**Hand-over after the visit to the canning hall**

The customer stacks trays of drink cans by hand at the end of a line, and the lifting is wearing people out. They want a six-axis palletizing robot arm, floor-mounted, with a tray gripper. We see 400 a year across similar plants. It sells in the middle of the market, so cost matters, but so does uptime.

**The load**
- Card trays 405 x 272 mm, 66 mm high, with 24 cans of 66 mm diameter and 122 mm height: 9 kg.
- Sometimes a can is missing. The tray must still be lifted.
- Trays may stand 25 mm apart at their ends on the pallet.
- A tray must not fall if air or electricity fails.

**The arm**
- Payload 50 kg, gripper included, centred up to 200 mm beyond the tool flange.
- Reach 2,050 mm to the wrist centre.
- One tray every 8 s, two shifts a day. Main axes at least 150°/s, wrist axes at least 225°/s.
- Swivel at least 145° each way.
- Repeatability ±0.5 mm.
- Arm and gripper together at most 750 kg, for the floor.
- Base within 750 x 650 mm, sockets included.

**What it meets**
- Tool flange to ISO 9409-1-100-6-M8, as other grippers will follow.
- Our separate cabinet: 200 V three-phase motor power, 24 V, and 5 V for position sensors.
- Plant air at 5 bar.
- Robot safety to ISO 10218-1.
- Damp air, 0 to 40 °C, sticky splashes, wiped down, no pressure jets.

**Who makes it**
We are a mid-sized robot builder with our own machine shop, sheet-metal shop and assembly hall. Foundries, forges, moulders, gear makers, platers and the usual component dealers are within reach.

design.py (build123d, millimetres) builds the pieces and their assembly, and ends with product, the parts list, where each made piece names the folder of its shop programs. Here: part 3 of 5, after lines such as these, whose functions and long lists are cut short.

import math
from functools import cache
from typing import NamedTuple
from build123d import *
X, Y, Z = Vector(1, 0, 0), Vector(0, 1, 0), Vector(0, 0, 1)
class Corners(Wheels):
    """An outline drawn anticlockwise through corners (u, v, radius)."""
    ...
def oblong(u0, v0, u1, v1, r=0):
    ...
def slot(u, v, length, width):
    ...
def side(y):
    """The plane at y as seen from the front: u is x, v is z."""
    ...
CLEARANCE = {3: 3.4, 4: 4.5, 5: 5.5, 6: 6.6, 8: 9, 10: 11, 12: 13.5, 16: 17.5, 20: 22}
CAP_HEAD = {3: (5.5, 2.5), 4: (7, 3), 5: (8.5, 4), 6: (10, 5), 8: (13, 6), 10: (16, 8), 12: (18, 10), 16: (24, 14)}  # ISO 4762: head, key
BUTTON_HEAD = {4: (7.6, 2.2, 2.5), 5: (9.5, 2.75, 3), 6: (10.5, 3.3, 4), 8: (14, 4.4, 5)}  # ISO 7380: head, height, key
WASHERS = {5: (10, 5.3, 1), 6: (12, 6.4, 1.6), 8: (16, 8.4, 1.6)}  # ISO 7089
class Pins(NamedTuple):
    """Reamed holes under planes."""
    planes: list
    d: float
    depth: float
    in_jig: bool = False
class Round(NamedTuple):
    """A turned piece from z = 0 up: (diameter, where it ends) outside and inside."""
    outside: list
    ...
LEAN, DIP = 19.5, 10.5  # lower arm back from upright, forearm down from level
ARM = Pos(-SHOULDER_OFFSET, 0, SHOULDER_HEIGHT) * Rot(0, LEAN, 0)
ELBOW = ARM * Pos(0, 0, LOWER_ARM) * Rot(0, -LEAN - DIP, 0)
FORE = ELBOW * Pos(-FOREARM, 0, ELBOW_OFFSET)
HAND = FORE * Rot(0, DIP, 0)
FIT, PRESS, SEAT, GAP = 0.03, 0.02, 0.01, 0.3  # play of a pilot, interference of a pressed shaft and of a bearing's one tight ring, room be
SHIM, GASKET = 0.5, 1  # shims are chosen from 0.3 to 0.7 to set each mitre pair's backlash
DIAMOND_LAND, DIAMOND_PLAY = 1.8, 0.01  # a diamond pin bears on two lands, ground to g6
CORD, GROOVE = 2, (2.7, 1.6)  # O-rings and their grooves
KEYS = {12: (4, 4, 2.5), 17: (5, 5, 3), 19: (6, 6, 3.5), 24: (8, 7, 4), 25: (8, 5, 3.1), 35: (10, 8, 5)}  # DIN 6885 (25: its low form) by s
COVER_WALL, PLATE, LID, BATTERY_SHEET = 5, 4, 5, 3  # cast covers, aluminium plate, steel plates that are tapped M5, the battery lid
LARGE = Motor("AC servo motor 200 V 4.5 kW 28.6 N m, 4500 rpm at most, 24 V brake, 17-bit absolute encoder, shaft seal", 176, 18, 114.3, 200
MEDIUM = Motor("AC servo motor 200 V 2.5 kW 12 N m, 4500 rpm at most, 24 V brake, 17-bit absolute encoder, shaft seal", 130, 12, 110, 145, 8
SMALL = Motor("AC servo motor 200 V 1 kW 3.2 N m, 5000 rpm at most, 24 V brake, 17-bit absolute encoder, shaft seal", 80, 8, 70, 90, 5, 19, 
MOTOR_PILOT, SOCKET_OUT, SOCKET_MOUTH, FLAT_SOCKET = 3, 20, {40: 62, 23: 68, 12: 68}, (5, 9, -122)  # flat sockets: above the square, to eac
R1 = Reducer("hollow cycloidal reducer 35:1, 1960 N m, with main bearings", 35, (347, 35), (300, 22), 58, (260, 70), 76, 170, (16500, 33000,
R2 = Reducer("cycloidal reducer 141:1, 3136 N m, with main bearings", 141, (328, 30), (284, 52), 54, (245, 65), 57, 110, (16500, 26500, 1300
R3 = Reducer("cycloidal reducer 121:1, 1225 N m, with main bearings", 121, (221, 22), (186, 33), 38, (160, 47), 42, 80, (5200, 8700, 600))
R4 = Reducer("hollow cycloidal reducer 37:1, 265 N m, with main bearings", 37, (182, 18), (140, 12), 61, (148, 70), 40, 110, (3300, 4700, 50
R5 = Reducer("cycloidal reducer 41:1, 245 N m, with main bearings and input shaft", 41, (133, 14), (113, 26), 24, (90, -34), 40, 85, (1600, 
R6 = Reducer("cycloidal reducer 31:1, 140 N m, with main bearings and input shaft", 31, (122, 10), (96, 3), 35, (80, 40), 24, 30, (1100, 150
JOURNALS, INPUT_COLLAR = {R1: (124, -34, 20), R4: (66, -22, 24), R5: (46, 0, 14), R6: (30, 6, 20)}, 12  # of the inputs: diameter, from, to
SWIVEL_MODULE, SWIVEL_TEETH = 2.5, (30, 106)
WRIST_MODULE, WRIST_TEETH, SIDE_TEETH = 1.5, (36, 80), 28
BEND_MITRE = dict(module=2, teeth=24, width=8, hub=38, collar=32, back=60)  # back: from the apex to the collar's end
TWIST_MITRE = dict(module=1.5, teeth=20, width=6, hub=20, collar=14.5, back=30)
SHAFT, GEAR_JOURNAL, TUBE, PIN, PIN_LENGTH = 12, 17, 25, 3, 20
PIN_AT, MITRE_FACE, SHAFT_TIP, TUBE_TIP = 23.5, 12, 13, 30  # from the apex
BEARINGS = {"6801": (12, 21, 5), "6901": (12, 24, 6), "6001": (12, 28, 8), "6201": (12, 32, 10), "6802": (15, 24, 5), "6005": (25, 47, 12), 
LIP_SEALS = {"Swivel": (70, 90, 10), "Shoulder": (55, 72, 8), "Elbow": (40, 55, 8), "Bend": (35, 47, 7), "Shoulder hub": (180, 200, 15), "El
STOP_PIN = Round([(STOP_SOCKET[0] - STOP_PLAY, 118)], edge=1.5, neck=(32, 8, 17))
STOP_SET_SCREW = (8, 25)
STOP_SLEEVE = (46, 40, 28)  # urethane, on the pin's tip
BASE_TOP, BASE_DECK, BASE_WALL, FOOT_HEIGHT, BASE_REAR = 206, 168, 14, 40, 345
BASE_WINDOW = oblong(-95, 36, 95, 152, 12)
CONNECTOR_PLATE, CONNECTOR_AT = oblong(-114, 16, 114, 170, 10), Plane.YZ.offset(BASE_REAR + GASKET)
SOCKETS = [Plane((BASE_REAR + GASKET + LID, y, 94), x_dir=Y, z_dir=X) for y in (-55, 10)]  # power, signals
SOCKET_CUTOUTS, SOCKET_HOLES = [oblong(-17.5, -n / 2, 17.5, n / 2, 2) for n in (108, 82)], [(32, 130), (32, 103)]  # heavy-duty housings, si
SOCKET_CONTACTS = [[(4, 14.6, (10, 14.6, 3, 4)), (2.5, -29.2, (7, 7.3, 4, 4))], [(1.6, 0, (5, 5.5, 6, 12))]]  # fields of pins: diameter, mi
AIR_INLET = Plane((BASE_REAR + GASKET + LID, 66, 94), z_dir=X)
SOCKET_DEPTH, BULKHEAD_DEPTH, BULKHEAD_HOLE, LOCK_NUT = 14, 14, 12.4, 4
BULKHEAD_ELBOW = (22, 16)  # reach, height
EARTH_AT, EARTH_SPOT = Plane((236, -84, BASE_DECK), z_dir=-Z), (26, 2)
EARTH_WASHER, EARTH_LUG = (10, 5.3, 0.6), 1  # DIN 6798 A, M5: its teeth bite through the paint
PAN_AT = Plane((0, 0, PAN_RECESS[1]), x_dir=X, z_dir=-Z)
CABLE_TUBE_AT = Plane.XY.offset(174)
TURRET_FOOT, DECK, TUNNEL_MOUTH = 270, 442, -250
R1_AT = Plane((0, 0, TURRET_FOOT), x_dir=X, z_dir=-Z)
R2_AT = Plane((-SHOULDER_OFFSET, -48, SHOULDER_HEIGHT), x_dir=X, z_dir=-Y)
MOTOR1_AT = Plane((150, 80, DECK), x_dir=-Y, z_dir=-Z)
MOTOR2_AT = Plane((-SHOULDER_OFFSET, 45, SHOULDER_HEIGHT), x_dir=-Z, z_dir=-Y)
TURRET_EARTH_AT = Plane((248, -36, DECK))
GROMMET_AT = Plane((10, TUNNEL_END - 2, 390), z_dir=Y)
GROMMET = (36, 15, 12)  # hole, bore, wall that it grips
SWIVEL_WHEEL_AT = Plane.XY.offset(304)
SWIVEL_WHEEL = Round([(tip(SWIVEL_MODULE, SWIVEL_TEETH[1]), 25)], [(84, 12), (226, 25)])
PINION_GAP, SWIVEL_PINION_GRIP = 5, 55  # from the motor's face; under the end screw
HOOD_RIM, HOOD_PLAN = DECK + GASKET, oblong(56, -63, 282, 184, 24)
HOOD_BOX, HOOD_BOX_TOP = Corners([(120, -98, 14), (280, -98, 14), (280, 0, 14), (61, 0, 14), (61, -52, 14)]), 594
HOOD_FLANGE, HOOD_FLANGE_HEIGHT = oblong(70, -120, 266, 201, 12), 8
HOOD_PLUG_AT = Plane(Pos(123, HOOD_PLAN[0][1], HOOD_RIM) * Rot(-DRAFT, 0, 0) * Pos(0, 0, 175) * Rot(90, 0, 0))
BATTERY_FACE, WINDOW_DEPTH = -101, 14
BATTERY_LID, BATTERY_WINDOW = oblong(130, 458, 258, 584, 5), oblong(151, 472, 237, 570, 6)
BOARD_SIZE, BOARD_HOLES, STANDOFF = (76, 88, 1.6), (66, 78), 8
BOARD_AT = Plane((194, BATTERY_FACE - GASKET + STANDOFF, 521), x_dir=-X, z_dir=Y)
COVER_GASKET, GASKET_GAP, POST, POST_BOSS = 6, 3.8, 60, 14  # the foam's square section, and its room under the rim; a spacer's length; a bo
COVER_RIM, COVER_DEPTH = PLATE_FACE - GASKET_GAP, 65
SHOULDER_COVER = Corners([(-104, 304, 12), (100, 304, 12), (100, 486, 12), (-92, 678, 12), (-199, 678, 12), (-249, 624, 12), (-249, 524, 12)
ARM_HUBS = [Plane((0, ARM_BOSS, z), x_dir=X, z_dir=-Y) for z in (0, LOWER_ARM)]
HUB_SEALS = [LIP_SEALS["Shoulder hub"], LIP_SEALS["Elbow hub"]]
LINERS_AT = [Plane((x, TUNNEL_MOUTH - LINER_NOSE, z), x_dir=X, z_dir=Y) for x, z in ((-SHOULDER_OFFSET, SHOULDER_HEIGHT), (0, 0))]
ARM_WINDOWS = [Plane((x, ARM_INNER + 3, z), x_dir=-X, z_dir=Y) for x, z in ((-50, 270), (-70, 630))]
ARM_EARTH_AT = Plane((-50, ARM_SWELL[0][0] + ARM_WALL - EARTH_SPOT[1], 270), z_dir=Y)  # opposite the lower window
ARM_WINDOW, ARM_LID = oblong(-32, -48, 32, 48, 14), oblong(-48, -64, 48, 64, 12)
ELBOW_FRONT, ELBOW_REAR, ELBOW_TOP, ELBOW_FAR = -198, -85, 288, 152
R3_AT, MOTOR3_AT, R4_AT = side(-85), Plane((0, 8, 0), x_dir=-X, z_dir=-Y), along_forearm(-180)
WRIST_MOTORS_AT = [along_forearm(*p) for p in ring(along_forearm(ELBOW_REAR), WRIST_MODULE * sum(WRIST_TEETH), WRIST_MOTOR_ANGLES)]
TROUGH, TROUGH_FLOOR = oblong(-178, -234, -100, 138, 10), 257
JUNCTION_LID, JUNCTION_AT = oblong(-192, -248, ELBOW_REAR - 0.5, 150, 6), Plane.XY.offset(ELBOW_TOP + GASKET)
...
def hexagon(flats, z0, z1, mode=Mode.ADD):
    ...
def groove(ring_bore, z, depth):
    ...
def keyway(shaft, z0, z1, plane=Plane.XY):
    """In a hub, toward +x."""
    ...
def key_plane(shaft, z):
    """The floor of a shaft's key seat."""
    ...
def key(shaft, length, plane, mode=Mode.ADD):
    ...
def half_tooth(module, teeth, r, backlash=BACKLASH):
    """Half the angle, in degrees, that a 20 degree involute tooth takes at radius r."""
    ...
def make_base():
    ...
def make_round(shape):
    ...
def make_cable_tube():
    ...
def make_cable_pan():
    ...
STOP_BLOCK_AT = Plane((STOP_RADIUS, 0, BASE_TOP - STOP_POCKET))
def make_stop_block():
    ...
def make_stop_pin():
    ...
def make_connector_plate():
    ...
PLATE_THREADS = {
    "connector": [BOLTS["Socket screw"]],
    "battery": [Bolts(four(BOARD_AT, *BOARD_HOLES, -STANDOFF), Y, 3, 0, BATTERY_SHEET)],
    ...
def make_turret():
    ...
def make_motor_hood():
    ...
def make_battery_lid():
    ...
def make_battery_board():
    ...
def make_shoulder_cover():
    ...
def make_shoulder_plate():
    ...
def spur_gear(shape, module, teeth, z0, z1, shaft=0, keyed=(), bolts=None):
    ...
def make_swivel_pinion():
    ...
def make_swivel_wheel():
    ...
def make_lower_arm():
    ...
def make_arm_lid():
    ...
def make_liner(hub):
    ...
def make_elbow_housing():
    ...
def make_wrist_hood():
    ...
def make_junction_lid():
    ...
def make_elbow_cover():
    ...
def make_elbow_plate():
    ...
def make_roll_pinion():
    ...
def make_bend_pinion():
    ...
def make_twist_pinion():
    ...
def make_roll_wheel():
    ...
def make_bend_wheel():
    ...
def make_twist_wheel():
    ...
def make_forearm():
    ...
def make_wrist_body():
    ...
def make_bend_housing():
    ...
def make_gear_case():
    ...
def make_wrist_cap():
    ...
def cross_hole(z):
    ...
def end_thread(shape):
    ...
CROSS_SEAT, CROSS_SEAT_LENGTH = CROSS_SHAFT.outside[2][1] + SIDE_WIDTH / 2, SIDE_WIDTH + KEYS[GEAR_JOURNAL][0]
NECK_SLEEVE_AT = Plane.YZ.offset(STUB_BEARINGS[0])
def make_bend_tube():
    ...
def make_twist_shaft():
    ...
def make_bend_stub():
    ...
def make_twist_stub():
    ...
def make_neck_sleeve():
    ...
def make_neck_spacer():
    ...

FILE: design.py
def flange_shim(sleeve, bolts):
    """Under a sleeve's flange, in the sleeve's frame."""
    (pilot, under), (flange, _) = sleeve.outside[:2]
    with BuildPart() as shim:
        disc(round(flange) - 1, under - SHIM, under, bore=round(pilot) + 0.5)
        passed(bolts)
    return shim.part


def make_neck_shim():
    return flange_shim(NECK_SLEEVE, BOLTS["Neck screw"].seen_from(NECK_SLEEVE_AT))


def make_sleeve_shim():
    return flange_shim(SLEEVE, BOLTS["Upper sleeve screw"].seen_from(SLEEVES_AT[0]))


def make_cross_shaft():
    with BuildPart() as shaft:
        lathed(CROSS_SHAFT)
        key(GEAR_JOURNAL, CROSS_SEAT_LENGTH, key_plane(GEAR_JOURNAL, CROSS_SEAT), Mode.SUBTRACT)
        cross_hole(PIN_AT - SHAFT_TIP)
        tapped(end_thread(CROSS_SHAFT))
    return shaft.part


def make_tube_spacer():
    return make_round(TUBE_SPACER)


def make_bearing_sleeve():
    with BuildPart() as sleeve:
        lathed(SLEEVE)
        passed(BOLTS["Upper sleeve screw"].seen_from(SLEEVES_AT[0]))
    return sleeve.part


def make_side_gear():
    return spur_gear(SIDE_GEAR, WRIST_MODULE, SIDE_TEETH, 0, SIDE_GEAR.length, GEAR_JOURNAL, (0, SIDE_GEAR.length))


def make_idler():
    return spur_gear(IDLER, WRIST_MODULE, SIDE_TEETH, 0, IDLER.length)


def make_idler_pin():
    with BuildPart() as pin:
        lathed(IDLER_PIN)
        tapped(end_thread(IDLER_PIN))
    return pin.part


FLANGE_DOWEL = Pins([Plane((TOOL_PCD / 2, 0, TOOL_FLANGE.length))], DOWEL[0], DOWEL_DEPTH)
FLANGE_ZERO = ZEROS["6 flange"]._replace(planes=[Plane(FLANGE_AT.location.inverse() * ZEROS["6 flange"].planes[0].location)])
FLANGE_THREADS = [b.seen_from(FLANGE_AT) for b in (BOLTS["Gripper screw"], GREASE_WAYS["twist"][1])]


def make_tool_flange():
    with BuildPart() as flange:
        lathed(TOOL_FLANGE)
        passed(BOLTS["Tool flange screw"].seen_from(FLANGE_AT))
        tapped(*FLANGE_THREADS)
        reamed(FLANGE_DOWEL, FLANGE_ZERO)
    return flange.part


# ---------------------------------------------------------------- gripper

def make_adapter():
    with BuildPart() as adapter:
        lathed(ADAPTER)
        passed(BOLTS["Gripper screw"].seen_from(ADAPTER_AT))
        drilled(DOWEL[0], ADAPTER.length, [Plane((TOOL_PCD / 2, 0, ADAPTER.length))])
    return adapter.part


def mirrored(corners):
    return Corners([(-u, v, r) for u, v, r in corners[::-1]])


def make_gripper_frame():
    outer, top = FRAME_HALF + FRAME_SHEET, (FRAME_EDGE[-1][0], FRAME_TOP, 0)
    channel = Corners([(-outer, -420, 0), (outer, -420, 0), (outer, FRAME_TOP, FRAME_BEND + FRAME_SHEET), (-outer, FRAME_TOP, FRAME_BEND + FRAME_SHEET)])
    with BuildPart() as frame:
        prism(channel, Plane.YZ.offset(-220), 440)
        prism(channel, Plane.YZ.offset(-220), 440, FRAME_SHEET, Mode.SUBTRACT)
        prism(Corners([*FRAME_EDGE, top, *mirrored([*FRAME_EDGE, top])]), side(outer), 2 * outer, mode=Mode.INTERSECT)
        for window in (FRAME_WINDOW, mirrored(FRAME_WINDOW)):
            prism(window, side(outer), 2 * outer, mode=Mode.SUBTRACT)
        passed(BOLTS["Gripper screw"], BOLTS["Frame screw"], BOLTS["Rear frame screw"], BOLTS["Hose clip screw"])
        drilled(FRAME_EYE, 2 * FRAME_SHEET, FRAME_EYES_AT)
        reamed(*FRAME_HOLES)
        tapped(FRAME_THREADS)
    return frame.part


def make_vacuum_box():
    with BuildPart() as box:
        prism(BOX, Plane.XY.offset(BOX_BOTTOM), BOX_TOP - BOX_BOTTOM)
        prism(BOX_ROOM, Plane.XY.offset(BOX_BOTTOM), BOX_TOP - BOX_BOTTOM - BOX_ROOF, mode=Mode.SUBTRACT)
        channel = BOX_ROOM.face(-BOX_LAND - BOX_GROOVE[0] / 2) - BOX_ROOM.face(-BOX_LAND + BOX_GROOVE[0] / 2)
        extrude(Pos(0, 0, BOX_BOTTOM) * channel, BOX_GROOVE[1], dir=Z, mode=Mode.SUBTRACT)
        drilled(VACUUM_PORT, BOX_ROOF, [EJECTOR_AT])
        drilled(SWITCH_PORT, BOX_ROOF, [VALVES_AT])
        for s in (-1, 1):
            prism(slot(0, BOX_SCREW_LINE, *BOX_SLOT[:2]), side(s * FRAME_HALF), s * BOX_SLOT[2], mode=Mode.SUBTRACT)
        tapped(*(BOLTS[f"{n} screw"] for n in ("Frame", "Rear frame", "Suction plate", "Cylinder", "Valve", "Ejector")))
    return box.part


def make_suction_plate():
    with BuildPart() as plate:
        prism(SUCTION_PLATE, Plane.XY.offset(BOX_BOTTOM), -SUCTION_THICKNESS)
        twist_drilled(*SUCTION_HOLE, SUCTION_CELLS)
        drilled(RESTRICTOR, SUCTION_THICKNESS, SUCTION_CELLS)
        passed(BOLTS["Suction plate screw"])
    return plate.part


def make_foam_pad():
    with BuildPart() as foam:
        prism(SUCTION_PLATE, Plane.XY.offset(FOAM_FACE), FOAM)
        drilled(FOAM_HOLE, FOAM, [Plane((x, y, FOAM_FACE + FOAM)) for x, y in CAN_SPOTS])
        drilled(FOAM_RELIEF, FOAM, BOLTS["Suction plate screw"].planes(SUCTION_THICKNESS + FOAM))
    return foam.part


def make_jaw():
    with BuildPart() as jaw:
        with BuildSketch(side(JAW_HALF)):
            with BuildLine():
                middle = FilletPolyline([(x + JAW_SHEET / 2, z) for x, z in JAW], radius=1.5 * JAW_SHEET)
            trace(middle.edges(), JAW_SHEET)
        extrude(amount=2 * JAW_HALF, dir=-Y)
        passed(BOLTS["Jaw screw"])
    return jaw.part


FACING_AT = Plane.YZ.offset(TRAY[0] / 2)


def make_jaw_facing():
    with BuildPart() as rubber:
        prism(FACING_PLAN, FACING_AT, FACING)
    return rubber.part


# ---------------------------------------------------------------- gaskets

class Gasket(NamedTuple):
    plane: Plane
    outlines: list
    openings: list
    wall: float = 0  # by which the openings are set in
    bolts: tuple = ()
    thickness: float = GASKET


COVER_GASKET_AT = side(COVER_RIM + (GASKET_GAP + COVER_GASKET) / 2)  # at its free thickness, in the middle of its gap
GASKETS = {
    "Connector": Gasket(Plane.YZ.offset(BASE_REAR), [CONNECTOR_PLATE], [BASE_WINDOW], bolts=[BOLTS["Connector plate screw"]]),
    "Hood": Gasket(Plane.XY.offset(DECK), [HOOD_PLAN, HOOD_BOX, HOOD_FLANGE], [HOOD_PLAN, HOOD_BOX], COVER_WALL, [BOLTS["Hood screw"]]),
    "Battery": Gasket(side(BATTERY_FACE), [BATTERY_LID], [BATTERY_WINDOW], bolts=[BOLTS["Battery lid screw"]]),
    "Shoulder": Gasket(COVER_GASKET_AT, [SHOULDER_COVER], [SHOULDER_COVER], COVER_GASKET, thickness=COVER_GASKET),
    "Arm": Gasket(Plane.XY, [ARM_LID], [ARM_WINDOW], bolts=[BOLTS["Arm lid screw"].seen_from(ARM_WINDOWS[0])]),
    "Elbow": Gasket(COVER_GASKET_AT, [ELBOW_COVER], [ELBOW_COVER], COVER_GASKET, thickness=COVER_GASKET),
    "Junction": Gasket(Plane.XY.offset(ELBOW_TOP), [JUNCTION_LID], [TROUGH], bolts=[BOLTS["Junction lid screw"]]),
    "Wrist hood": Gasket(Plane.YZ.offset(ELBOW_REAR), [WRIST_HOOD, *EAR_PLANS], [WRIST_HOOD], COVER_WALL, [BOLTS["Wrist hood screw"]]),
}


def make_gasket(name):
    plane, outlines, openings, wall, bolts, thickness = GASKETS[name]
    with BuildPart() as gasket:
        for outline in outlines:
            prism(outline, plane, thickness)
        for opening in openings:
            prism(opening, plane, thickness, wall, Mode.SUBTRACT)
        passed(*bolts)
    return gasket.part


# ---------------------------------------------------------------- bought: motors

def octagon(flats):
    a, b = flats / 2, flats / 2 * math.tan(math.pi / 8)
    return Corners([(u, v, flats / 16) for u, v in ((a, -b), (a, b), (b, a), (-b, a), (-a, b), (-a, -b), (-b, -a), (b, -a))])


def motor_ring(motor):
    return math.ceil(motor.pilot) + 3


def motor_socket(motor, k):
    """The mouth of the power (0) or encoder (1) socket, looking out."""
    if motor.hand:
        across = SOCKET_MOUTH[(motor.socket, 12)[k]] - motor.square / 2
        return Plane((motor.square / 2 + SOCKET_OUT, motor.hand * across, -(motor.lengths[k] + motor.lengths[k + 1]) / 2), x_dir=X, z_dir=Y * motor.hand)
    return Plane((motor.square / 2 + FLAT_SOCKET[0], FLAT_SOCKET[1] * (2 * k - 1), FLAT_SOCKET[2] - 20 * k), x_dir=X, z_dir=Z)


def socket_block(motor, k):
    """M40, M23 and M12 angled sockets, or Mini-Fit and Micro-Fit headers."""
    mouth = motor_socket(motor, k)
    if motor.hand:
        d = (motor.socket, 12)[k]
        prism(oblong(motor.encoder / 2 - 8 - mouth.origin.X, -d / 2 - 2, d / 2 + 2, d / 2 + 2, 3), mouth.offset(-10), -min(d, 23))
        disc(d, -10, 0, mouth)
        disc(d - 3, -2, 0, mouth, mode=Mode.SUBTRACT)
    else:
        prism(oblong(-14, -8, 6, 8, 1), mouth, -14)


def make_stator(motor):
    half, end = motor.square / 2, -motor.lengths[0]
    with BuildPart() as stator:
        prism(oblong(-half, -half, half, half, motor.m), Plane.XY, -motor.flange)
        prism(octagon(motor.square - 4), Plane.XY, end)
        disc(motor.pilot - FIT, 0, MOTOR_PILOT)
        disc(motor.shaft + 0.1, end, MOTOR_PILOT, mode=Mode.SUBTRACT)
        disc(half + 1, end + 10, -motor.flange - 4, mode=Mode.SUBTRACT)
        groove(motor_ring(motor), 0, -GROOVE[1])
        passed(motor_bolts([Plane.XY], motor, 0))
    return stator.part


def make_rotor(motor):
    with BuildPart() as rotor:
        disc(motor.shaft, 12 - motor.lengths[2], motor.shaft_length)
        chamfer(rotor.edges().sort_by(Axis.Z)[-1], 0.8)
        disc(motor.square / 2, 10.2 - motor.lengths[0], -motor.flange - 4.2)  # magnets
        disc(motor.square * 0.6, -motor.lengths[0] - 7, -motor.lengths[0] - 1)  # brake disc
        disc(motor.encoder - 20, -motor.lengths[1] - 8, -motor.lengths[1] - 6)  # code disc
        key(motor.shaft, motor.shaft_length - 14, key_plane(motor.shaft, motor.shaft_length / 2))
        drilled(motor.end_m, 20, [Plane.XY.offset(motor.shaft_length)])
    return rotor.part


def make_brake(motor):
    start, end = -motor.lengths[0], -motor.lengths[1]
    with BuildPart() as brake:
        prism(octagon(motor.square - 8), Plane.XY.offset(start), end - start)
        chamfer(brake.faces().sort_by(Axis.Z)[0].edges(), 3)
        socket_block(motor, 0)
        disc(motor.shaft + 1, end, start, mode=Mode.SUBTRACT)
        disc(motor.square * 0.6 + 2, start - 7.3, start, mode=Mode.SUBTRACT)
    return brake.part


def make_encoder(motor):
    start, end = -motor.lengths[1], -motor.lengths[2]
    with BuildPart() as encoder:
        disc(motor.encoder, end, start)
        fillet(encoder.edges().sort_by(Axis.Z)[0], 5)
        socket_block(motor, 1)
        disc(motor.encoder - 16, end + 8, start, mode=Mode.SUBTRACT)
    return encoder.part


# ---------------------------------------------------------------- bought: reducers

def core_diameter(unit):
    """Of the carrier inside the case."""
    return min(unit.carrier[0] - FIT, unit.pilot[0] - 18)


def case_ring(unit):
    return unit.pilot[0] - 9


def carrier_profile(unit, play=0):
    """The carrier, with the band of discs and main bearings that the case holds."""
    d, back, front, out = core_diameter(unit) + 2 * play, -unit.pilot[1], unit.front, unit.carrier[0] - FIT + 2 * play
    band = [(d, back + 6 - play), (d + 8, back + 6 - play), (d + 8, front - 16 + play), (d, front - 16 + play)]
    nose = [(d, front - 9 - play), (out, front - 9 - play)] if out > d else []
    return [(0, min(back, unit.carrier[1])), (d, min(back, unit.carrier[1])), *band, *nose, (out, max(front, unit.carrier[1])), (0, max(front, unit.carrier[1]))]


def make_reducer_case(unit, bolts):
    pilot, back, body = unit.pilot[0] - FIT, -unit.pilot[1], max(unit.pilot[0] - FIT, unit.carrier[0] + 8)
    with BuildPart() as case:
        turned([(0, back), (pilot - 1, back), (pilot, back + 0.5), (pilot, 0), (unit.flange[0], 0), unit.flange, (body, unit.flange[1]), (body, unit.front - 1), (body - 2, unit.front), (0, unit.front)])
        turned(carrier_profile(unit, 0.05), mode=Mode.SUBTRACT)
        if unit is R5:
            groove(case_ring(unit), unit.front, GAP - GROOVE[1])
        else:
            groove(case_ring(unit), back, GROOVE[1] - GAP)
        passed(bolts)
    return case.part


def make_reducer_carrier(unit, bolts, journal=()):
    """journal: diameter and ends of the room in which the input runs."""
    with BuildPart() as carrier:
        turned(carrier_profile(unit))
        if unit is R5:  # its O-ring lies in a rebate, which the wrist body's recess closes
            disc(unit.carrier[0], unit.carrier[1], unit.carrier[1] + GROOVE[1], bore=unit.seal, mode=Mode.SUBTRACT)
        else:
            chamfer(carrier.edges().filter_by(GeomType.CIRCLE).sort_by(Axis.Z)[-1], 0.6)
            groove(unit.seal, unit.carrier[1], -GROOVE[1])
        disc(unit.bore, -80, unit.front - 6 if unit is R6 else 80, mode=Mode.SUBTRACT)
        if journal:
            disc(journal[0] + 0.1, journal[1] - 0.1, journal[2] + 0.1, mode=Mode.SUBTRACT)
        if unit in (R1, R4):
            disc(journal[0] + INPUT_COLLAR + 0.1, journal[2] - INPUT_COLLAR - 0.1, journal[2] + 0.1, mode=Mode.SUBTRACT)
        if unit in CARRIER_WAYS:
            disc(SUMP, -80, 80, Plane((CARRIER_WAYS[unit].X, CARRIER_WAYS[unit].Y, 0)), mode=Mode.SUBTRACT)
        if unit is R5:
            passed(bolts)
            reamed(CARRIER_DOWELS)
        else:
            drilled(bolts.m, bolts.thread, bolts.planes())
    return carrier.part


def make_input_sleeve(unit, journal, wheel, bolts):
    """The centre gear of a hollow reducer, with a pilot for its wheel."""
    with BuildPart() as sleeve:
        disc(*journal, bore=unit.bore)
        disc(journal[0] + INPUT_COLLAR, journal[2] - INPUT_COLLAR, journal[2], bore=unit.bore)  # its bearing
        disc(wheel.inside[0][0] - FIT, journal[1] - 4, journal[1], bore=unit.bore)
        drilled(bolts.m, bolts.thread, bolts.planes())
    return sleeve.part


def make_input_gear(motor, hub, bolts):
    """In the motor's frame: a keyed hub, and the sun gear at its far end."""
    end = motor.shaft_length + bolts.grip
    with BuildPart() as gear:
        turned([(0, PINION_GAP), (hub - 2, PINION_GAP), (hub, PINION_GAP + 2), (hub, motor.shaft_length + 10), (hub * 0.6, motor.shaft_length + 18), (hub * 0.6, end), (0, end)])
        disc(motor.shaft, 0, motor.shaft_length, mode=Mode.SUBTRACT)
        keyway(motor.shaft, 0, motor.shaft_length - 4)
        disc(CLEARANCE[motor.end_m], 0, end, mode=Mode.SUBTRACT)
    return gear.part


def make_bend_input():
    apex = -R5_AT.origin.Y
    with BuildPart() as shaft:
        disc(TUBE + SEAT, apex + TUBE_TIP, 0)
        disc(BEND_MITRE["collar"], apex + BEND_MITRE["back"] + SHIM, 0)
        disc(*JOURNALS[R5])
        key(TUBE, TUBE_KEY, key_plane(TUBE, apex + TUBE_KEYS[0]), Mode.SUBTRACT)
    return shaft.part


def make_twist_input():
    apex = R6_AT.origin.Z + 2 * SIDE_PITCH
    with BuildPart() as shaft:
        disc(SHAFT + PRESS, apex + SHAFT_TIP, 0)
        disc(TWIST_MITRE["hub"], apex + TWIST_MITRE["back"], JOURNALS[R6][2])
        disc(*JOURNALS[R6])
        cross_hole(apex + PIN_AT)
    return shaft.part


def make_mitre_gear(module, teeth, width, hub, collar, back):
    """A stock mitre gear with a finished bore; the apex is the origin, and a tooth stands on +x."""
    cone, virtual = module * teeth / math.sqrt(2), teeth * math.sqrt(2)

    def on_cone(height, share=1):
        """(diameter, z) at a height above the pitch cone, at the heel or a share of the way to it."""
        return (cone + height) * math.sqrt(2) * share, (cone - height) / math.sqrt(2) * share

    def gap(z):
        flank = [(d / 2 * z / at, half_tooth(module, virtual, cone + h) * math.sqrt(2)) for h in (-1.25 * module, -0.6 * module, 0, 0.55 * module, 1.2 * module) for d, at in [on_cone(h)]]
        return Face(Wire.make_polygon([Vector(r, 0, z).rotate(Axis.Z, a) for r, a in flank + [(r, 360 / teeth - a) for r, a in flank[::-1]]]))

    toe = 1 - width / cone
    front, heel = on_cone(-1.6 * module, toe), on_cone(-2.5 * module)
    with BuildPart() as cutter:
        loft([gap(cone * 0.4), gap(cone * 0.9)], ruled=True)
    with BuildPart() as gear:
        turned([(0, round(front[1])), (front[0], round(front[1])), on_cone(module, toe), on_cone(module), heel, (hub, heel[1]), (hub, back - 1), (collar, back - 1), (collar, back), (0, back)])
        with PolarLocations(0, teeth):
            add(cutter.part, mode=Mode.SUBTRACT)
        if hub > TUBE:
            disc(TUBE - SEAT, 0, back, mode=Mode.SUBTRACT)
            keyway(TUBE, 0, back)
        else:
            disc(SHAFT, 0, back, mode=Mode.SUBTRACT)
            keyway(SHAFT, 0, back, spun(Plane.XY, 90))
            cross_hole(PIN_AT)
    return gear.part


# ---------------------------------------------------------------- bought: standard parts

@cache
def make_screw(m, length, button=False):
    with BuildPart() as screw:
        shank = [(0, -length), (m - 1, -length), (m, 0.5 - length), (m, 0)]
        if button:
            head, high, socket = BUTTON_HEAD[m]
            turned(shank + [(head, 0), (head, 0.15 * high), (0.85 * head, 0.55 * high), (0.5 * head, high), (0, high)])
        else:
            (head, socket), high = CAP_HEAD[m], m
            turned(shank + [(head, 0), (head, 0.9 * m), (head - 0.2 * m, m), (0, m)])
        hexagon(socket, 0.45 * high, high, Mode.SUBTRACT)
    return screw.part


def make_set_screw(m, length):
    with BuildPart() as screw:
        turned([(0, -length), (m - 2, -length), (m, 1 - length), (m, -1), (m - 2, 0), (0, 0)])
        hexagon(m / 2, -m / 2, 0, Mode.SUBTRACT)
    return screw.part


@cache
def make_bearing_ring(size, inner):
    """The balls are one with the outer ring, and run in the inner ring's groove"""
    bore, outside, width = BEARINGS[size]
    play = 0 if inner else 0.05
    race = bore + 0.32 * (outside - bore) + 2 * play
    with BuildPart() as part:
        lathed(Round([(race if inner else outside, width)], [(bore if inner else race, width)], 0.2))
        disc(race + 0.1, 0.4 * width + play, 0.6 * width - play, bore=race - 0.6, mode=Mode.SUBTRACT if inner else Mode.ADD)
    return part.part


def make_lip_seal(shaft, outside, width):
    with BuildPart() as seal:
        turned([(shaft + 2, 0), (outside, 0), (outside, width), (outside - 3, width), (outside - 3, 2), (shaft + 5, 2), (shaft + 4, width - 1), (shaft + 1, width - 1), (shaft - 0.2, width - 2)])
    return seal.part


@cache
def make_o_ring(bore):
    with BuildPart() as seal:
        Torus((bore + CORD) / 2, CORD / 2)
    return seal.part


def make_vacuum_ring():
    path = BOX_ROOM.face(-BOX_LAND).outer_wire()
    with BuildPart() as seal:
        with BuildSketch(Plane(path @ 0, z_dir=path % 0)):
            Circle(BOX_CORD / 2)
        sweep(path=path)
    return seal.part


def make_key(shaft, length):
    with BuildPart() as piece:
        key(shaft, length, Plane.XY)
    return piece.part


def make_square_key(shaft, length):
    with BuildPart() as piece:
        Box(length, *KEYS[shaft][:2], align=(Align.CENTER, Align.CENTER, Align.MIN))
    return piece.part


@cache
def make_ring(d, bore, length):
    """Washers, pins and sleeves."""
    return make_round(Round([(d, length)], [(bore, length)], min(0.2, length / 5)))


def make_diamond_pin(d, length, shank):
    """A round shank, and a head that locates along y and is relieved along x."""
    half = DIAMOND_LAND / 2
    side_corners = [(half, -d / 2), (half + d / 2 * math.tan(math.radians(30)), 0), (half, d / 2)]
    with BuildPart() as pin:
        lathed(Round([(d + SEAT, shank), (d - DIAMOND_PLAY, length)]))
        with BuildSketch(Plane.XY.offset(shank)):
            Circle(d)
            Polygon(*side_corners, *((-x, -y) for x, y in side_corners), align=None, mode=Mode.SUBTRACT)
        extrude(amount=length - shank, mode=Mode.SUBTRACT)
    return pin.part


@cache
def make_spacer(m, length, stud=STUD):
    with BuildPart() as spacer:
        hexagon(m + 3 - 0.5 * (m < 5), 0, length)
        disc(m, -stud, 0)
        drilled(m, 2 * m, [Plane.XY.offset(length)])
    return spacer.part


def clip_eye(d):
    return Plane((d / 2 + CLIP_REACH, 0, d / 2 + CLIP_BAND), x_dir=X, z_dir=Y)

@cache
def make_clip(d):
    """A rubber-lined P-clip, DIN 3016."""
    with BuildPart() as clip:
        prism(oblong(-6, -CLIP_WIDTH / 2, d / 2 + CLIP_REACH - 1, CLIP_WIDTH / 2, 2), Plane.XY, 2 * CLIP_BAND)
        disc(d + 2 * CLIP_BAND, -CLIP_WIDTH / 2, CLIP_WIDTH / 2, clip_eye(d))
        disc(d, -CLIP_WIDTH, CLIP_WIDTH, clip_eye(d), mode=Mode.SUBTRACT)
        passed(CLIP_SCREW)
    return clip.part


@cache
def make_grease_nipple():
    with BuildPart() as nipple:
        turned([(0, -5.5), (6, -5.5), (6, 3), (4, 5), (4, 6), (6.5, 8), (6.5, 9), (4, 10.5), (0, 10.5)])
        hexagon(7, 0, 3)
    return nipple.part


def make_buffer():
    with BuildPart() as buffer:
        turned([(0, -6), (6, -6), (6, 0), (BUFFER[0], 0), (BUFFER[0], BUFFER[1] / 2), (BUFFER[0] - 8, BUFFER[1]), (0, BUFFER[1])])
    return buffer.part


def make_grommet(hole, bore, wall):
    with BuildPart() as grommet:
        turned([(bore, -wall), (hole + 0.4, -wall), (hole + 0.4, 0), (hole + 10, 0), (hole + 8, 4), (bore + 4, 4), (bore, 2)])
    return grommet.part


def make_base_socket(k):
    cutout, half = SOCKET_CUTOUTS[k], SOCKET_HOLES[k][1] / 2
    with BuildPart() as socket:
        prism(oblong(-21.5, -half - 5, 21.5, half + 5, 4), Plane.XY, 5)
        prism(oblong(-21.5, 5 - half, 21.5, half - 5, 5), Plane.XY, 29)
        prism(cutout, Plane.XY, -SOCKET_DEPTH, 0.5)
        prism(cutout, Plane.XY.offset(29), -12, mode=Mode.SUBTRACT)
        for d, middle, grid in SOCKET_CONTACTS[k]:
            with Locations((0, middle, 17)), GridLocations(*grid):
                Cylinder(d / 2, 9, align=(Align.CENTER, Align.CENTER, Align.MIN))
        passed(BOLTS["Socket screw"].seen_from(SOCKETS[k]))
    return socket.part


def make_bulkhead(angled):
    """A push-in air union or an M12 feed-through, held in a plate by a lock nut; both have one outer shape"""
    with BuildPart() as fitting:
        disc(12, -BULKHEAD_DEPTH, BULKHEAD_ELBOW[1] + 7)
        hexagon(17, 0, 5)
        if angled:
            disc(11, 0, BULKHEAD_ELBOW[0], Plane((0, 0, BULKHEAD_ELBOW[1]), z_dir=X))
            disc(4, 0, BULKHEAD_ELBOW[0], Plane((0, 0, BULKHEAD_ELBOW[1]), z_dir=X), mode=Mode.SUBTRACT)
        disc(5, -BULKHEAD_DEPTH, BULKHEAD_ELBOW[1] + (3 if angled else 7), mode=Mode.SUBTRACT)
    return fitting.part


def make_stop_nut():
    """ISO 7040, M5."""
    with BuildPart() as nut:
        hexagon(8, 0, 4.7)
        turned([(0, 4.7), (7.5, 4.7), (6.4, 6.2), (0, 6.2)])
        disc(5, 0, 6.2, mode=Mode.SUBTRACT)
    return nut.part


def make_lock_nut():
    with BuildPart() as nut:
        hexagon(17, 0, LOCK_NUT)
        disc(12, 0, LOCK_NUT, mode=Mode.SUBTRACT)
    return nut.part


CYLINDER_AXIS = Plane((0, 0, CYLINDER[2] / 2), x_dir=Y, z_dir=X)
GUIDE_RODS = [Plane((0, y, CYLINDER[2] / 2), z_dir=X) for y in (-39, 39)]
PISTON, ROD, GUIDE = (32, 19, 31), 16, (20, CLOSING)  # piston: bore, from, to with the jaw on the tray; guide rods: diameter, from


def make_cylinder_body():
    with BuildPart() as body:
        prism(oblong(-CYLINDER[1] / 2, 0, CYLINDER[1] / 2, CYLINDER[2], 4), Plane.YZ, CYLINDER[0])
        disc(PISTON[0] + 0.1, PISTON[1] - CLOSING, PISTON[2] + STROKE - CLOSING, CYLINDER_AXIS, mode=Mode.SUBTRACT)
        disc(ROD + 0.1, PISTON[2], CYLINDER[0], CYLINDER_AXIS, mode=Mode.SUBTRACT)
        for rod in GUIDE_RODS:
            disc(GUIDE[0] + 0.1, 0, CYLINDER[0], rod, mode=Mode.SUBTRACT)
        with Locations(*[(CYLINDER[0] / 2, s * CYLINDER[1] / 2, z) for s in (-1, 1) for z in (12, 36)]):
            Box(CYLINDER[0], 8, 5, mode=Mode.SUBTRACT)  # grooves for the switches
        passed(BOLTS["Cylinder screw"].seen_from(CYLINDER_AT))
    return body.part


def make_cylinder_rod():
    face, bolts = JAW_FACE - CYLINDER_AT.origin.X, BOLTS["Jaw screw"].seen_from(CYLINDER_AT)
    with BuildPart() as rod:
        prism(oblong(1 - CYLINDER[1] / 2, 2, CYLINDER[1] / 2 - 1, CYLINDER[2] - 2, 3), Plane.YZ.offset(face), -END_PLATE)
        disc(*PISTON, CYLINDER_AXIS)
        disc(ROD, PISTON[1], face - END_PLATE, CYLINDER_AXIS)
        for axis in GUIDE_RODS:
            disc(*GUIDE, face - END_PLATE, axis)
        drilled(bolts.m, END_PLATE, bolts.planes())
    return rod.part


def make_air_unit(size, bolts, stations):
    """A manifold with its valves or nozzles on top."""
    with BuildPart() as unit:
        prism(oblong(-size[0] / 2, -size[1] / 2, size[0] / 2, size[1] / 2, 3), Plane.XY, size[2] - 18)
        with Locations((0, 0, size[2] - 9)), GridLocations(0, VALVE_PITCH, 1, stations):
            Box(size[0] - 8, VALVE_PITCH - 1, 18)
        passed(bolts)
    return unit.part


def make_valve_block():
    with BuildPart() as block:
        add(make_air_unit(VALVES, BOLTS["Valve screw"].seen_from(VALVES_AT), VALVE_STATIONS))
        disc(SWITCH_PORT, 0, 10, mode=Mode.SUBTRACT)
        groove(SWITCH_RING, 0, GROOVE[1])
    return block.part


def make_ejector():
    with BuildPart() as ejector:
        add(make_air_unit(EJECTOR, BOLTS["Ejector screw"].seen_from(EJECTOR_AT), 1))
        disc(VACUUM_PORT, 0, EXHAUST_AT.origin.Z, mode=Mode.SUBTRACT)
        disc(NOZZLE, 0, EJECTOR[2], mode=Mode.SUBTRACT)
        drilled(EXHAUST, EJECTOR[0] - 10, [EXHAUST_AT])
        drilled(BLOW_OFF, EJECTOR[0] / 2, [BLOW_OFF_AT])
        groove(EJECTOR_RING, 0, GROOVE[1])
    return ejector.part


def make_can():
    with BuildPart() as can:
        turned([(0, 0), (48, 0), (CAN, 8), (CAN, CAN_HEIGHT - 16), (53, CAN_HEIGHT - 3), (54, CAN_HEIGHT), (51, CAN_HEIGHT), (50, CAN_HEIGHT - 4), (0, CAN_HEIGHT - 4)])
    return can.part


def make_tray():
    length, width, height, card = TRAY
    plan = oblong(-length / 2, -width / 2, length / 2, width / 2)
    with BuildPart() as tray:
        prism(plan, Plane.XY.offset(-card), height)
        prism(plan, Plane.XY, height, card, Mode.SUBTRACT)
    return tray.part


# ---------------------------------------------------------------- places

def spun(plane, angle):
    return Plane(plane.origin, x_dir=plane.x_dir.rotate(Axis((0, 0, 0), plane.z_dir), angle), z_dir=plane.z_dir)


def meshed(motor_at, wheel_at, teeth):
    """A rotor, turned so that its pinion meshes with the wheel."""
    to_wheel, to_pinion = (math.degrees(math.atan2(v.Y, v.X)) for v in (motor_at.to_local_coords(wheel_at.origin), wheel_at.to_local_coords(motor_at.origin)))
    return spun(motor_at, to_wheel + (180 + motor_at.z_dir.dot(wheel_at.z_dir) * to_pinion * teeth[1]) / teeth[0])


FLOOR = Location()
TUBE_AXIS = Plane((0, 0, 0), x_dir=Z, z_dir=X)
SHAFT_AXIS, TWIST_WHEEL_AT = spun(TUBE_AXIS, 180 / TWIST_MITRE["teeth"]), spun(WHEELS_AT[2], -180 / TWIST_MITRE["teeth"])
BEND_INPUT_AT, TWIST_INPUT_AT = spun(R5_AT, 180 / BEND_MITRE["teeth"]), spun(R6_AT, 180 / TWIST_MITRE["teeth"] - DIP)
BEND_APEX = BEND_INPUT_AT.offset(-R5_AT.origin.Y)
TWIST_APEXES = [(FORE, SHAFT_AXIS), (FORE, SLEEVES_AT[0].offset(-TWIST_MITRE["back"])), (HAND, spun(SLEEVES_AT[1], DIP).offset(-TWIST_MITRE["back"])), (HAND, TWIST_INPUT_AT.offset(R6_AT.origin.Z + 2 * SIDE_PITCH))]
ROTOR1_AT = meshed(MOTOR1_AT, SWIVEL_WHEEL_AT, SWIVEL_TEETH)
WRIST_ROTORS_AT = [meshed(m, w, WRIST_TEETH) for m, w in zip(WRIST_MOTORS_AT, (*WHEELS_AT[:2], TWIST_WHEEL_AT))]
GREASE_FRAMES = dict(swivel=FLOOR, shoulder=FLOOR, elbow=ELBOW, roll=ELBOW, bend=HAND, twist=HAND, side=HAND)
EARTHS = [(FLOOR, EARTH_AT), (ARM, ARM_EARTH_AT), (FLOOR, TURRET_EARTH_AT), (ELBOW, ELBOW_EARTH_AT)]
ARM_HOLDS = [(FLOOR, SHOULDER_CLIP.offset(CLIP_SPACER)), *((ARM, p.offset(CLIP_SPACER)) for p in ARM_CLIPS), (ELBOW, ELBOW_CLIP.offset(CLIP_SPACER)), (ELBOW, TROUGH_CLIP)]
BASE_HOLD, TURRET_HOLD = (FLOOR, BASE_CLIP.offset(CLIP_SPACER)), (FLOOR, TURRET_CLIP)
TOOL_HOLDS = [(ELBOW, LID_CLIP), (FORE, TOOL_CLIPS[1]), (FORE, TOOL_CLIPS[0]), (HAND, CAP_CLIP.offset(CLIP_SPACER)), (HAND, GRIPPER_CLIP)]


def at(frame, plane, height=0):
    return frame * plane.offset(height).location


def screws(frame, name):
    b = BOLTS[name]
    return [at(frame, p) * make_screw(b.m, b.length, b.button) for p in b.planes(b.grip)]


def washers(frame, name):
    b = BOLTS[name]
    return copies(make_ring(*WASHERS[b.m]), frame, b.planes(b.grip - WASHERS[b.m][2]))


def case_seal(frame, plane, unit):
    return at(frame, plane, unit.front + GAP - GROOVE[1] / 2 if unit is R5 else GROOVE[1] / 2 - GAP - unit.pilot[1]) * make_o_ring(case_ring(unit))


def carrier_seal(frame, plane, unit):
    return at(frame, plane, unit.carrier[1] - math.copysign(GROOVE[1] / 2, unit.carrier[1])) * make_o_ring(unit.seal)


def motor_seals(frame, planes, motor):
    return [at(frame, p, -GROOVE[1] / 2) * make_o_ring(motor_ring(motor)) for p in planes]


def copies(piece, frame, planes, height=0):
    return [at(frame, p, height) * piece for p in planes]


def spread(piece, places, height=0):
    return [at(frame, p, height) * piece for frame, p in places]


def local(name, plane):
    return BOLTS[f"{name} screw"].seen_from(plane)


if __name__ == "__main__":
    large_motors = [MOTOR1_AT, MOTOR2_AT]
    sleeves = [(FORE, SLEEVES_AT[0]), (HAND, SLEEVES_AT[1])]
    cross_shafts = [(frame, p.offset(SHAFT_TIP)) for frame, p in TWIST_APEXES[1:3]]
    small_bearings = [(frame, p.offset(h)) for frame, p in sleeves for h in (0, SLEEVE.inside[1][1])]
    shaft_bearings = [WHEELS_AT[1], WHEELS_AT[2].offset(-BEARINGS["6201"][2])]
    stub_bearings, inner_bearings = ([TUBE_AXIS.offset(x) for x in places] for places in (STUB_BEARINGS, INNER_BEARINGS))
    end_washers = BOLTS["Side gear screw"].planes(0.2)
    posts = [(frame, p) for frame, name in ((FLOOR, "shoulder"), (ELBOW, "elbow")) for p in PLATE_THREADS[name][0].planes()]
    drains = [(frame, b.planes()[0]) for frame, b in zip((FLOOR, FORE, ARM, ARM), (BASE_DRAIN, HEAD_DRAIN, *ARM_DRAINS))]
    jaws = [(HAND * turn, CYLINDER_AT) for turn in SIDES]

    assembly = Compound(children=[
        FLOOR * make_base(),  # Base-1
        at(FLOOR, CABLE_TUBE_AT) * make_cable_tube(),  # Cable tube-1
        at(FLOOR, PAN_AT) * make_cable_pan(),  # Cable pan-1
        *screws(FLOOR, "Cable pan screw"),  # Cable pan screw
        at(FLOOR, STOP_BLOCK_AT) * make_stop_block(),  # Stop block-1
        *screws(FLOOR, "Stop block screw"),  # Stop block screw
        *spread(make_ring(*EARTH_WASHER), EARTHS),  # Earth lock washer
        *screws(FLOOR, "Earth screw"),  # Earth screw
        *screws(FLOOR, "Turret earth screw"),  # Turret earth screw
        *screws(ELBOW, "Elbow earth screw"),  # Elbow earth screw
        FLOOR * make_gasket("Connector"),  # Connector gasket-1
        FLOOR * make_connector_plate(),  # Connector plate-1
        *screws(FLOOR, "Connector plate screw"),  # Connector plate screw
        at(FLOOR, SOCKETS[0]) * make_base_socket(0),  # Power socket-1
        at(FLOOR, SOCKETS[1]) * make_base_socket(1),  # Signal socket-1
        *screws(FLOOR, "Socket screw"),  # Socket screw
        at(FLOOR, AIR_INLET) * make_bulkhead(False),  # Air inlet-1

        at(FLOOR, R1_AT) * make_reducer_case(R1, local("Swivel case", R1_AT)),  # Swivel reducer case-1
        at(FLOOR, R1_AT) * make_reducer_carrier(R1, local("Swivel carrier", R1_AT), JOURNALS[R1]),  # Swivel reducer carrier-1
        at(FLOOR, R1_AT) * make_input_sleeve(R1, JOURNALS[R1], SWIVEL_WHEEL, local("Swivel wheel", R1_AT)),  # Swivel reducer input-1
        case_seal(FLOOR, R1_AT, R1),  # Swivel case O-ring-1
        carrier_seal(FLOOR, R1_AT, R1),  # Swivel carrier O-ring-1
        *screws(FLOOR, "Swivel case screw"),  # Swivel case screw
        *screws(FLOOR, "Swivel carrier screw"),  # Swivel carrier screw
        at(FLOOR, SWIVEL_WHEEL_AT) * make_swivel_wheel(),  # Swivel wheel-1
        *screws(FLOOR, "Swivel wheel screw"),  # Swivel wheel screw
        at(FLOOR, R1_AT, -SWIVEL_BORE.steps[2][1]) * make_lip_seal(*LIP_SEALS["Swivel"]),  # Swivel lip seal-1
        FLOOR * make_turret(),  # Turret-1
        *copies(make_stator(LARGE), FLOOR, large_motors),  # Large motor stator
        *copies(make_rotor(LARGE), FLOOR, [ROTOR1_AT, MOTOR2_AT]),  # Large motor rotor
        *copies(make_brake(LARGE), FLOOR, large_motors),  # Large motor brake
        *copies(make_encoder(LARGE), FLOOR, large_motors),  # Large motor encoder
        *motor_seals(FLOOR, large_motors, LARGE),  # Large motor O-ring
        *screws(FLOOR, "Swivel motor screw"),  # Swivel motor screw
        at(FLOOR, ROTOR1_AT, PINION_GAP) * make_swivel_pinion(),  # Swivel pinion-1
        *screws(FLOOR, "Swivel pinion screw"),  # Swivel pinion screw
        *copies(make_stop_pin(), FLOOR, STOPS_AT),  # Stop pin
        *copies(make_ring(*STOP_SLEEVE), FLOOR, STOPS_AT, STOP_PIN.length - STOP_SLEEVE[2]),  # Stop sleeve
        *screws(FLOOR, "Stop pin screw"),  # Stop pin screw
        at(FLOOR, STOP_SET_AT) * make_set_screw(*STOP_SET_SCREW),  # Stop set screw-1
        at(FLOOR, GROMMET_AT) * make_grommet(*GROMMET),  # Grommet-1
        FLOOR * make_gasket("Hood"),  # Hood gasket-1
        FLOOR * make_motor_hood(),  # Motor hood-1
        *screws(FLOOR, "Hood screw"),  # Hood screw
        FLOOR * make_gasket("Battery"),  # Battery gasket-1
        FLOOR * make_battery_lid(),  # Battery lid-1
        *screws(FLOOR, "Battery lid screw"),  # Battery lid screw
        *copies(make_spacer(3, STANDOFF, BATTERY_SHEET), FLOOR, BOLTS["Board screw"].planes(-STANDOFF)),  # Board spacer
        at(FLOOR, BOARD_AT) * make_battery_board(),  # Battery board-1
        *screws(FLOOR, "Board screw"),  # Board screw
        FLOOR * make_shoulder_plate(),  # Shoulder plate-1
        *screws(FLOOR, "Shoulder plate screw"),  # Shoulder plate screw
        at(FLOOR, LINERS_AT[0]) * make_liner(0),  # Shoulder liner-1
        *screws(FLOOR, "Shoulder liner screw"),  # Shoulder liner screw
        at(ARM, ARM_HUBS[0], -HUB_SEALS[0][2]) * make_lip_seal(*HUB_SEALS[0]),  # Shoulder hub lip seal-1
        *spread(make_spacer(5, POST), posts),  # Cover spacer
        FLOOR * make_gasket("Shoulder"),  # Shoulder gasket-1
        FLOOR * make_shoulder_cover(),  # Shoulder cover-1
        *screws(FLOOR, "Shoulder cover screw"),  # Shoulder cover screw

        at(FLOOR, R2_AT) * make_reducer_case(R2, local("Shoulder case", R2_AT)),  # Shoulder reducer case-1
        at(FLOOR, R2_AT) * make_reducer_carrier(R2, local("Shoulder carrier", Plane(ARM.inverse() * R2_AT.location))),  # Shoulder reducer carrier-1
        at(FLOOR, MOTOR2_AT) * make_input_gear(LARGE, LIP_SEALS["Shoulder"][0], BOLTS["Shoulder input screw"]),  # Shoulder reducer input-1
        case_seal(FLOOR, R2_AT, R2),  # Shoulder case O-ring-1
        carrier_seal(FLOOR, R2_AT, R2),  # Shoulder carrier O-ring-1
        at(FLOOR, MOTOR2_AT, MOTOR2_BORE.steps[1][1] - LIP_SEALS["Shoulder"][2]) * make_lip_seal(*LIP_SEALS["Shoulder"]),  # Shoulder lip seal-1
        *screws(FLOOR, "Shoulder case screw"),  # Shoulder case screw
        *screws(FLOOR, "Shoulder motor screw"),  # Shoulder motor screw
        *screws(FLOOR, "Shoulder input screw"),  # Shoulder input screw
        ARM * make_lower_arm(),  # Lower arm-1
        *screws(ARM, "Shoulder carrier screw"),  # Shoulder carrier screw
        *screws(ARM, "Elbow carrier screw"),  # Elbow carrier screw
        *copies(make_gasket("Arm"), ARM, ARM_WINDOWS),  # Arm gasket
        *copies(make_arm_lid(), ARM, ARM_WINDOWS),  # Arm lid
        *screws(ARM, "Arm earth screw"),  # Arm earth screw
        *screws(ARM, "Arm lid screw"),  # Arm lid screw

        at(ELBOW, R3_AT) * make_reducer_case(R3, local("Elbow case", R3_AT)),  # Elbow reducer case-1
        at(ELBOW, R3_AT) * make_reducer_carrier(R3, local("Elbow carrier", Plane(ARM.inverse() * at(ELBOW, R3_AT)))),  # Elbow reducer carrier-1
        at(ELBOW, MOTOR3_AT) * make_input_gear(MEDIUM, LIP_SEALS["Elbow"][0], BOLTS["Elbow input screw"]),  # Elbow reducer input-1
        case_seal(ELBOW, R3_AT, R3),  # Elbow case O-ring-1
        carrier_seal(ELBOW, R3_AT, R3),  # Elbow carrier O-ring-1
        at(ELBOW, MOTOR3_AT, MOTOR3_BORE.steps[1][1] - LIP_SEALS["Elbow"][2]) * make_lip_seal(*LIP_SEALS["Elbow"]),  # Elbow lip seal-1
        *screws(ELBOW, "Elbow case screw"),  # Elbow case screw
        ELBOW * make_elbow_housing(),  # Elbow housing-1
        at(ELBOW, MOTOR3_AT) * make_stator(MEDIUM),  # Elbow motor stator-1
        at(ELBOW, MOTOR3_AT) * make_rotor(MEDIUM),  # Elbow motor rotor-1
        at(ELBOW, MOTOR3_AT) * make_brake(MEDIUM),  # Elbow motor brake-1
        at(ELBOW, MOTOR3_AT) * make_encoder(MEDIUM),  # Elbow motor encoder-1
        *motor_seals(ELBOW, [MOTOR3_AT], MEDIUM),  # Elbow motor O-ring
        *screws(ELBOW, "Elbow motor screw"),  # Elbow motor screw
        *screws(ELBOW, "Elbow input screw"),  # Elbow input screw
        *copies(make_buffer(), ELBOW, BUFFERS),  # Buffer
        at(ELBOW, ELBOW_GROMMET_AT) * make_grommet(*ELBOW_GROMMET),  # Elbow grommet-1
        at(ELBOW, BRIDGE_GROMMET_AT) * make_grommet(*BRIDGE_GROMMET),  # Bridge grommet-1
        ELBOW * make_elbow_plate(),  # Elbow plate-1
        *screws(ELBOW, "Elbow plate screw"),  # Elbow plate screw
        at(ELBOW, LINERS_AT[1]) * make_liner(1),  # Elbow liner-1
        *screws(ELBOW, "Elbow liner screw"),  # Elbow liner screw
        at(ARM, ARM_HUBS[1], -HUB_SEALS[1][2]) * make_lip_seal(*HUB_SEALS[1]),  # Elbow hub lip seal-1
        ELBOW * make_gasket("Elbow"),  # Elbow gasket-1
        ELBOW * make_elbow_cover(),  # Elbow cover-1
        *screws(ELBOW, "Elbow cover screw"),  # Elbow cover screw
        *screws(ELBOW, "Elbow cover rear screw"),  # Elbow cover rear screw
        ELBOW * make_gasket("Junction"),  # Junction gasket-1
        ELBOW * make_junction_lid(),  # Junction lid-1
        *screws(ELBOW, "Junction lid screw"),  # Junction lid screw
        at(ELBOW, TOOL_OUTLETS[0]) * make_bulkhead(True),  # Air outlet-1
        at(ELBOW, TOOL_OUTLETS[1]) * make_bulkhead(True),  # Tool socket-1
        *copies(make_stator(SMALL), ELBOW, WRIST_MOTORS_AT),  # Wrist motor stator
        *copies(make_rotor(SMALL), ELBOW, WRIST_ROTORS_AT),  # Wrist motor rotor
        *copies(make_brake(SMALL), ELBOW, WRIST_MOTORS_AT),  # Wrist motor brake
        *copies(make_encoder(SMALL), ELBOW, WRIST_MOTORS_AT),  # Wrist motor encoder
        *motor_seals(ELBOW, WRIST_MOTORS_AT, SMALL),  # Wrist motor O-ring
        *screws(ELBOW, "Wrist motor screw"),  # Wrist motor screw
        at(ELBOW, WRIST_ROTORS_AT[0], PINION_GAP) * make_roll_pinion(),  # Roll pinion-1
        at(ELBOW, WRIST_ROTORS_AT[1], PINION_GAP) * make_bend_pinion(),  # Bend pinion-1
        at(ELBOW, WRIST_ROTORS_AT[2], PINION_GAP) * make_twist_pinion(),  # Twist pinion-1
        *screws(ELBOW, "Wrist pinion screw"),  # Wrist pinion screw
        ELBOW * make_gasket("Wrist hood"),  # Wrist hood gasket-1
        ELBOW * make_wrist_hood(),  # Wrist motor hood-1
        *screws(ELBOW, "Wrist hood screw"),  # Wrist hood screw

        at(ELBOW, R4_AT) * make_reducer_case(R4, local("Roll case", R4_AT)),  # Roll reducer case-1
        at(ELBOW, R4_AT) * make_reducer_carrier(R4, local("Forearm", Plane(FORE.inverse() * at(ELBOW, R4_AT))), JOURNALS[R4]),  # Roll reducer carrier-1
        at(ELBOW, R4_AT) * make_input_sleeve(R4, JOURNALS[R4], ROLL_WHEEL, local("Roll wheel", R4_AT)),  # Roll reducer input-1
        case_seal(ELBOW, R4_AT, R4),  # Roll case O-ring-1
        carrier_seal(ELBOW, R4_AT, R4),  # Roll carrier O-ring-1
        *screws(ELBOW, "Roll case screw"),  # Roll case screw
        at(ELBOW, WHEELS_AT[0]) * make_roll_wheel(),  # Roll wheel-1
        *screws(ELBOW, "Roll wheel screw"),  # Roll wheel screw
        at(ELBOW, WHEELS_AT[1]) * make_bend_wheel(),  # Bend wheel-1
        at(ELBOW, TWIST_WHEEL_AT) * make_twist_wheel(),  # Twist wheel-1
        *copies(make_bearing_ring("6201", True), ELBOW, shaft_bearings),  # Bearing 6201 inner
        *copies(make_bearing_ring("6201", False), ELBOW, shaft_bearings),  # Bearing 6201 outer
        FORE * make_forearm(),  # Forearm-1
        *washers(FORE, "Forearm screw"),  # Forearm washer
        *screws(FORE, "Forearm screw"),  # Forearm screw
        *spread(make_screw(6, 6, True), [(FORE, FORE_PAD_THREADS.planes()[-1]), (FLOOR, HOOD_PLUG_AT)]),  # Pad plug
        at(FORE, TUBE_AXIS, TUBE_START) * make_bend_tube(),  # Bend tube-1
        at(FORE, TUBE_AXIS, TUBE_BEARING) * make_bearing_ring("6205", True),  # Bearing 6205 inner-1
        at(FORE, TUBE_AXIS, TUBE_BEARING) * make_bearing_ring("6205", False),  # Bearing 6205 outer-1
        at(FORE, TUBE_AXIS, TUBE_BEARING + BEARINGS["6205"][2]) * make_tube_spacer(),  # Tube spacer-1
        *spread(make_key(TUBE, TUBE_KEY), [(at(FORE, p), key_plane(TUBE, TUBE_KEYS[k])) for p, k in ((TUBE_AXIS, 0), (TUBE_AXIS, 1), (BEND_APEX, 0))]),  # Tube key
        at(FORE, SHAFT_AXIS, SHAFT_START) * make_twist_shaft(),  # Twist shaft-1
        *copies(make_key(SHAFT, SHAFT_KEY), at(FORE, SHAFT_AXIS), [key_plane(SHAFT, x) for x in SHAFT_KEYS]),  # Shaft key

        FORE * make_wrist_body(),  # Wrist body-1
        at(FORE, NECK_BORE.plane, GROOVE[1] / 2) * make_o_ring(NECK_FLANGE[0]),  # Spigot O-ring-1
        at(FORE, WRIST_DOWELS_AT[0], -BODY_DOWELS.depth) * make_ring(WRIST_DOWEL[0] + SEAT, 0, WRIST_DOWEL[1]),  # Wrist dowel-1
        at(FORE, WRIST_DOWELS_AT[1], -BODY_DOWELS.depth) * make_diamond_pin(*WRIST_DOWEL, BODY_DOWELS.depth),  # Wrist diamond pin-1
        *washers(FORE, "Wrist body screw"),  # Wrist body washer
        *screws(FORE, "Wrist body screw"),  # Wrist body screw
        at(FORE, NECK_SLEEVE_AT) * make_neck_sleeve(),  # Neck sleeve-1
        at(FORE, NECK_SLEEVE_AT) * make_neck_shim(),  # Neck shim-1
        *screws(FORE, "Neck screw"),  # Neck screw
        at(FORE, TUBE_AXIS, TUBE_TIP) * make_bend_stub(),  # Bend stub-1
        *copies(make_bearing_ring("6005", True), FORE, stub_bearings),  # Bearing 6005 inner
        *copies(make_bearing_ring("6005", False), FORE, stub_bearings),  # Bearing 6005 outer
        at(FORE, stub_bearings[0], BEARINGS["6005"][2]) * make_neck_spacer(),  # Neck spacer-1
        at(FORE, SHAFT_AXIS, SHAFT_TIP) * make_twist_stub(),  # Twist stub-1
        *copies(make_bearing_ring("6801", True), FORE, inner_bearings[:2]),  # Bearing 6801 inner
        *copies(make_bearing_ring("6801", False), FORE, inner_bearings[:2]),  # Bearing 6801 outer
        at(FORE, inner_bearings[2]) * make_bearing_ring("6802", True),  # Bearing 6802 inner-1
        at(FORE, inner_bearings[2]) * make_bearing_ring("6802", False),  # Bearing 6802 outer-1
        *copies(make_mitre_gear(**BEND_MITRE), FORE, [TUBE_AXIS, BEND_APEX]),  # Bend mitre gear
        *copies(make_ring(*MITRE_SHIM), FORE, [TUBE_AXIS, BEND_APEX], BEND_MITRE["back"]),  # Mitre shim
        *spread(make_mitre_gear(**TWIST_MITRE), [(FORE, spun(SHAFT_AXIS, -90)), *TWIST_APEXES[1:]]),  # Twist mitre gear
        at(FORE, facing(Plane.YZ.offset(MITRE_FACE))) * make_ring(*STUB_WASHER),  # Stub washer-1
        *screws(FORE, "Stub screw"),  # Stub screw
        *[at(frame, p, PIN_AT) * Rot(0, 90, 0) * Pos(0, 0, -PIN_LENGTH / 2) * make_ring(PIN + 2 * PRESS, PIN / 2, PIN_LENGTH) for frame, p in TWIST_APEXES[1:]],  # Cross pin
        at(HAND, R5_AT) * make_reducer_case(R5, local("Bend case", R5_AT)),  # Bend reducer case-1
        at(FORE, R5_AT) * make_reducer_carrier(R5, local("Bend carrier", R5_AT), JOURNALS[R5]),  # Bend reducer carrier-1
        at(FORE, BEND_INPUT_AT) * make_bend_input(),  # Bend reducer input-1
        case_seal(HAND, R5_AT, R5),  # Bend case O-ring-1
        carrier_seal(FORE, R5_AT, R5),  # Bend carrier O-ring-1

        *copies(make_ring(BEND_DOWEL[0] + 2 * PRESS, BEND_DOWEL[0] / 2, BEND_DOWEL[1]), FORE, BEND_DOWELS_AT, -HEAD_DOWELS.depth),  # Bend dowel
        *screws(FORE, "Bend carrier screw"),  # Bend carrier screw
        *screws(HAND, "Bend case screw"),  # Bend case screw
        HAND * make_bend_housing(),  # Bend housing-1
        at(HAND, CAP_AT) * make_wrist_cap(),  # Wrist cap-1
        *spread(make_bearing_sleeve(), sleeves),  # Bearing sleeve
        *spread(make_sleeve_shim(), sleeves),  # Sleeve shim
        *screws(FORE, "Upper sleeve screw"),  # Upper sleeve screw
        *screws(HAND, "Lower sleeve screw"),  # Lower sleeve screw
        *spread(make_cross_shaft(), cross_shafts),  # Cross shaft
        *spread(make_square_key(GEAR_JOURNAL, SIDE_WIDTH), [(at(*place), key_plane(GEAR_JOURNAL, CROSS_SEAT)) for place in cross_shafts]),  # Gear key
        *spread(make_bearing_ring("6901", True), small_bearings),  # Bearing 6901 inner
        *spread(make_bearing_ring("6901", False), small_bearings),  # Bearing 6901 outer
        HAND * make_gear_case(),  # Gear case-1
        *screws(HAND, "Gear case screw"),  # Gear case screw
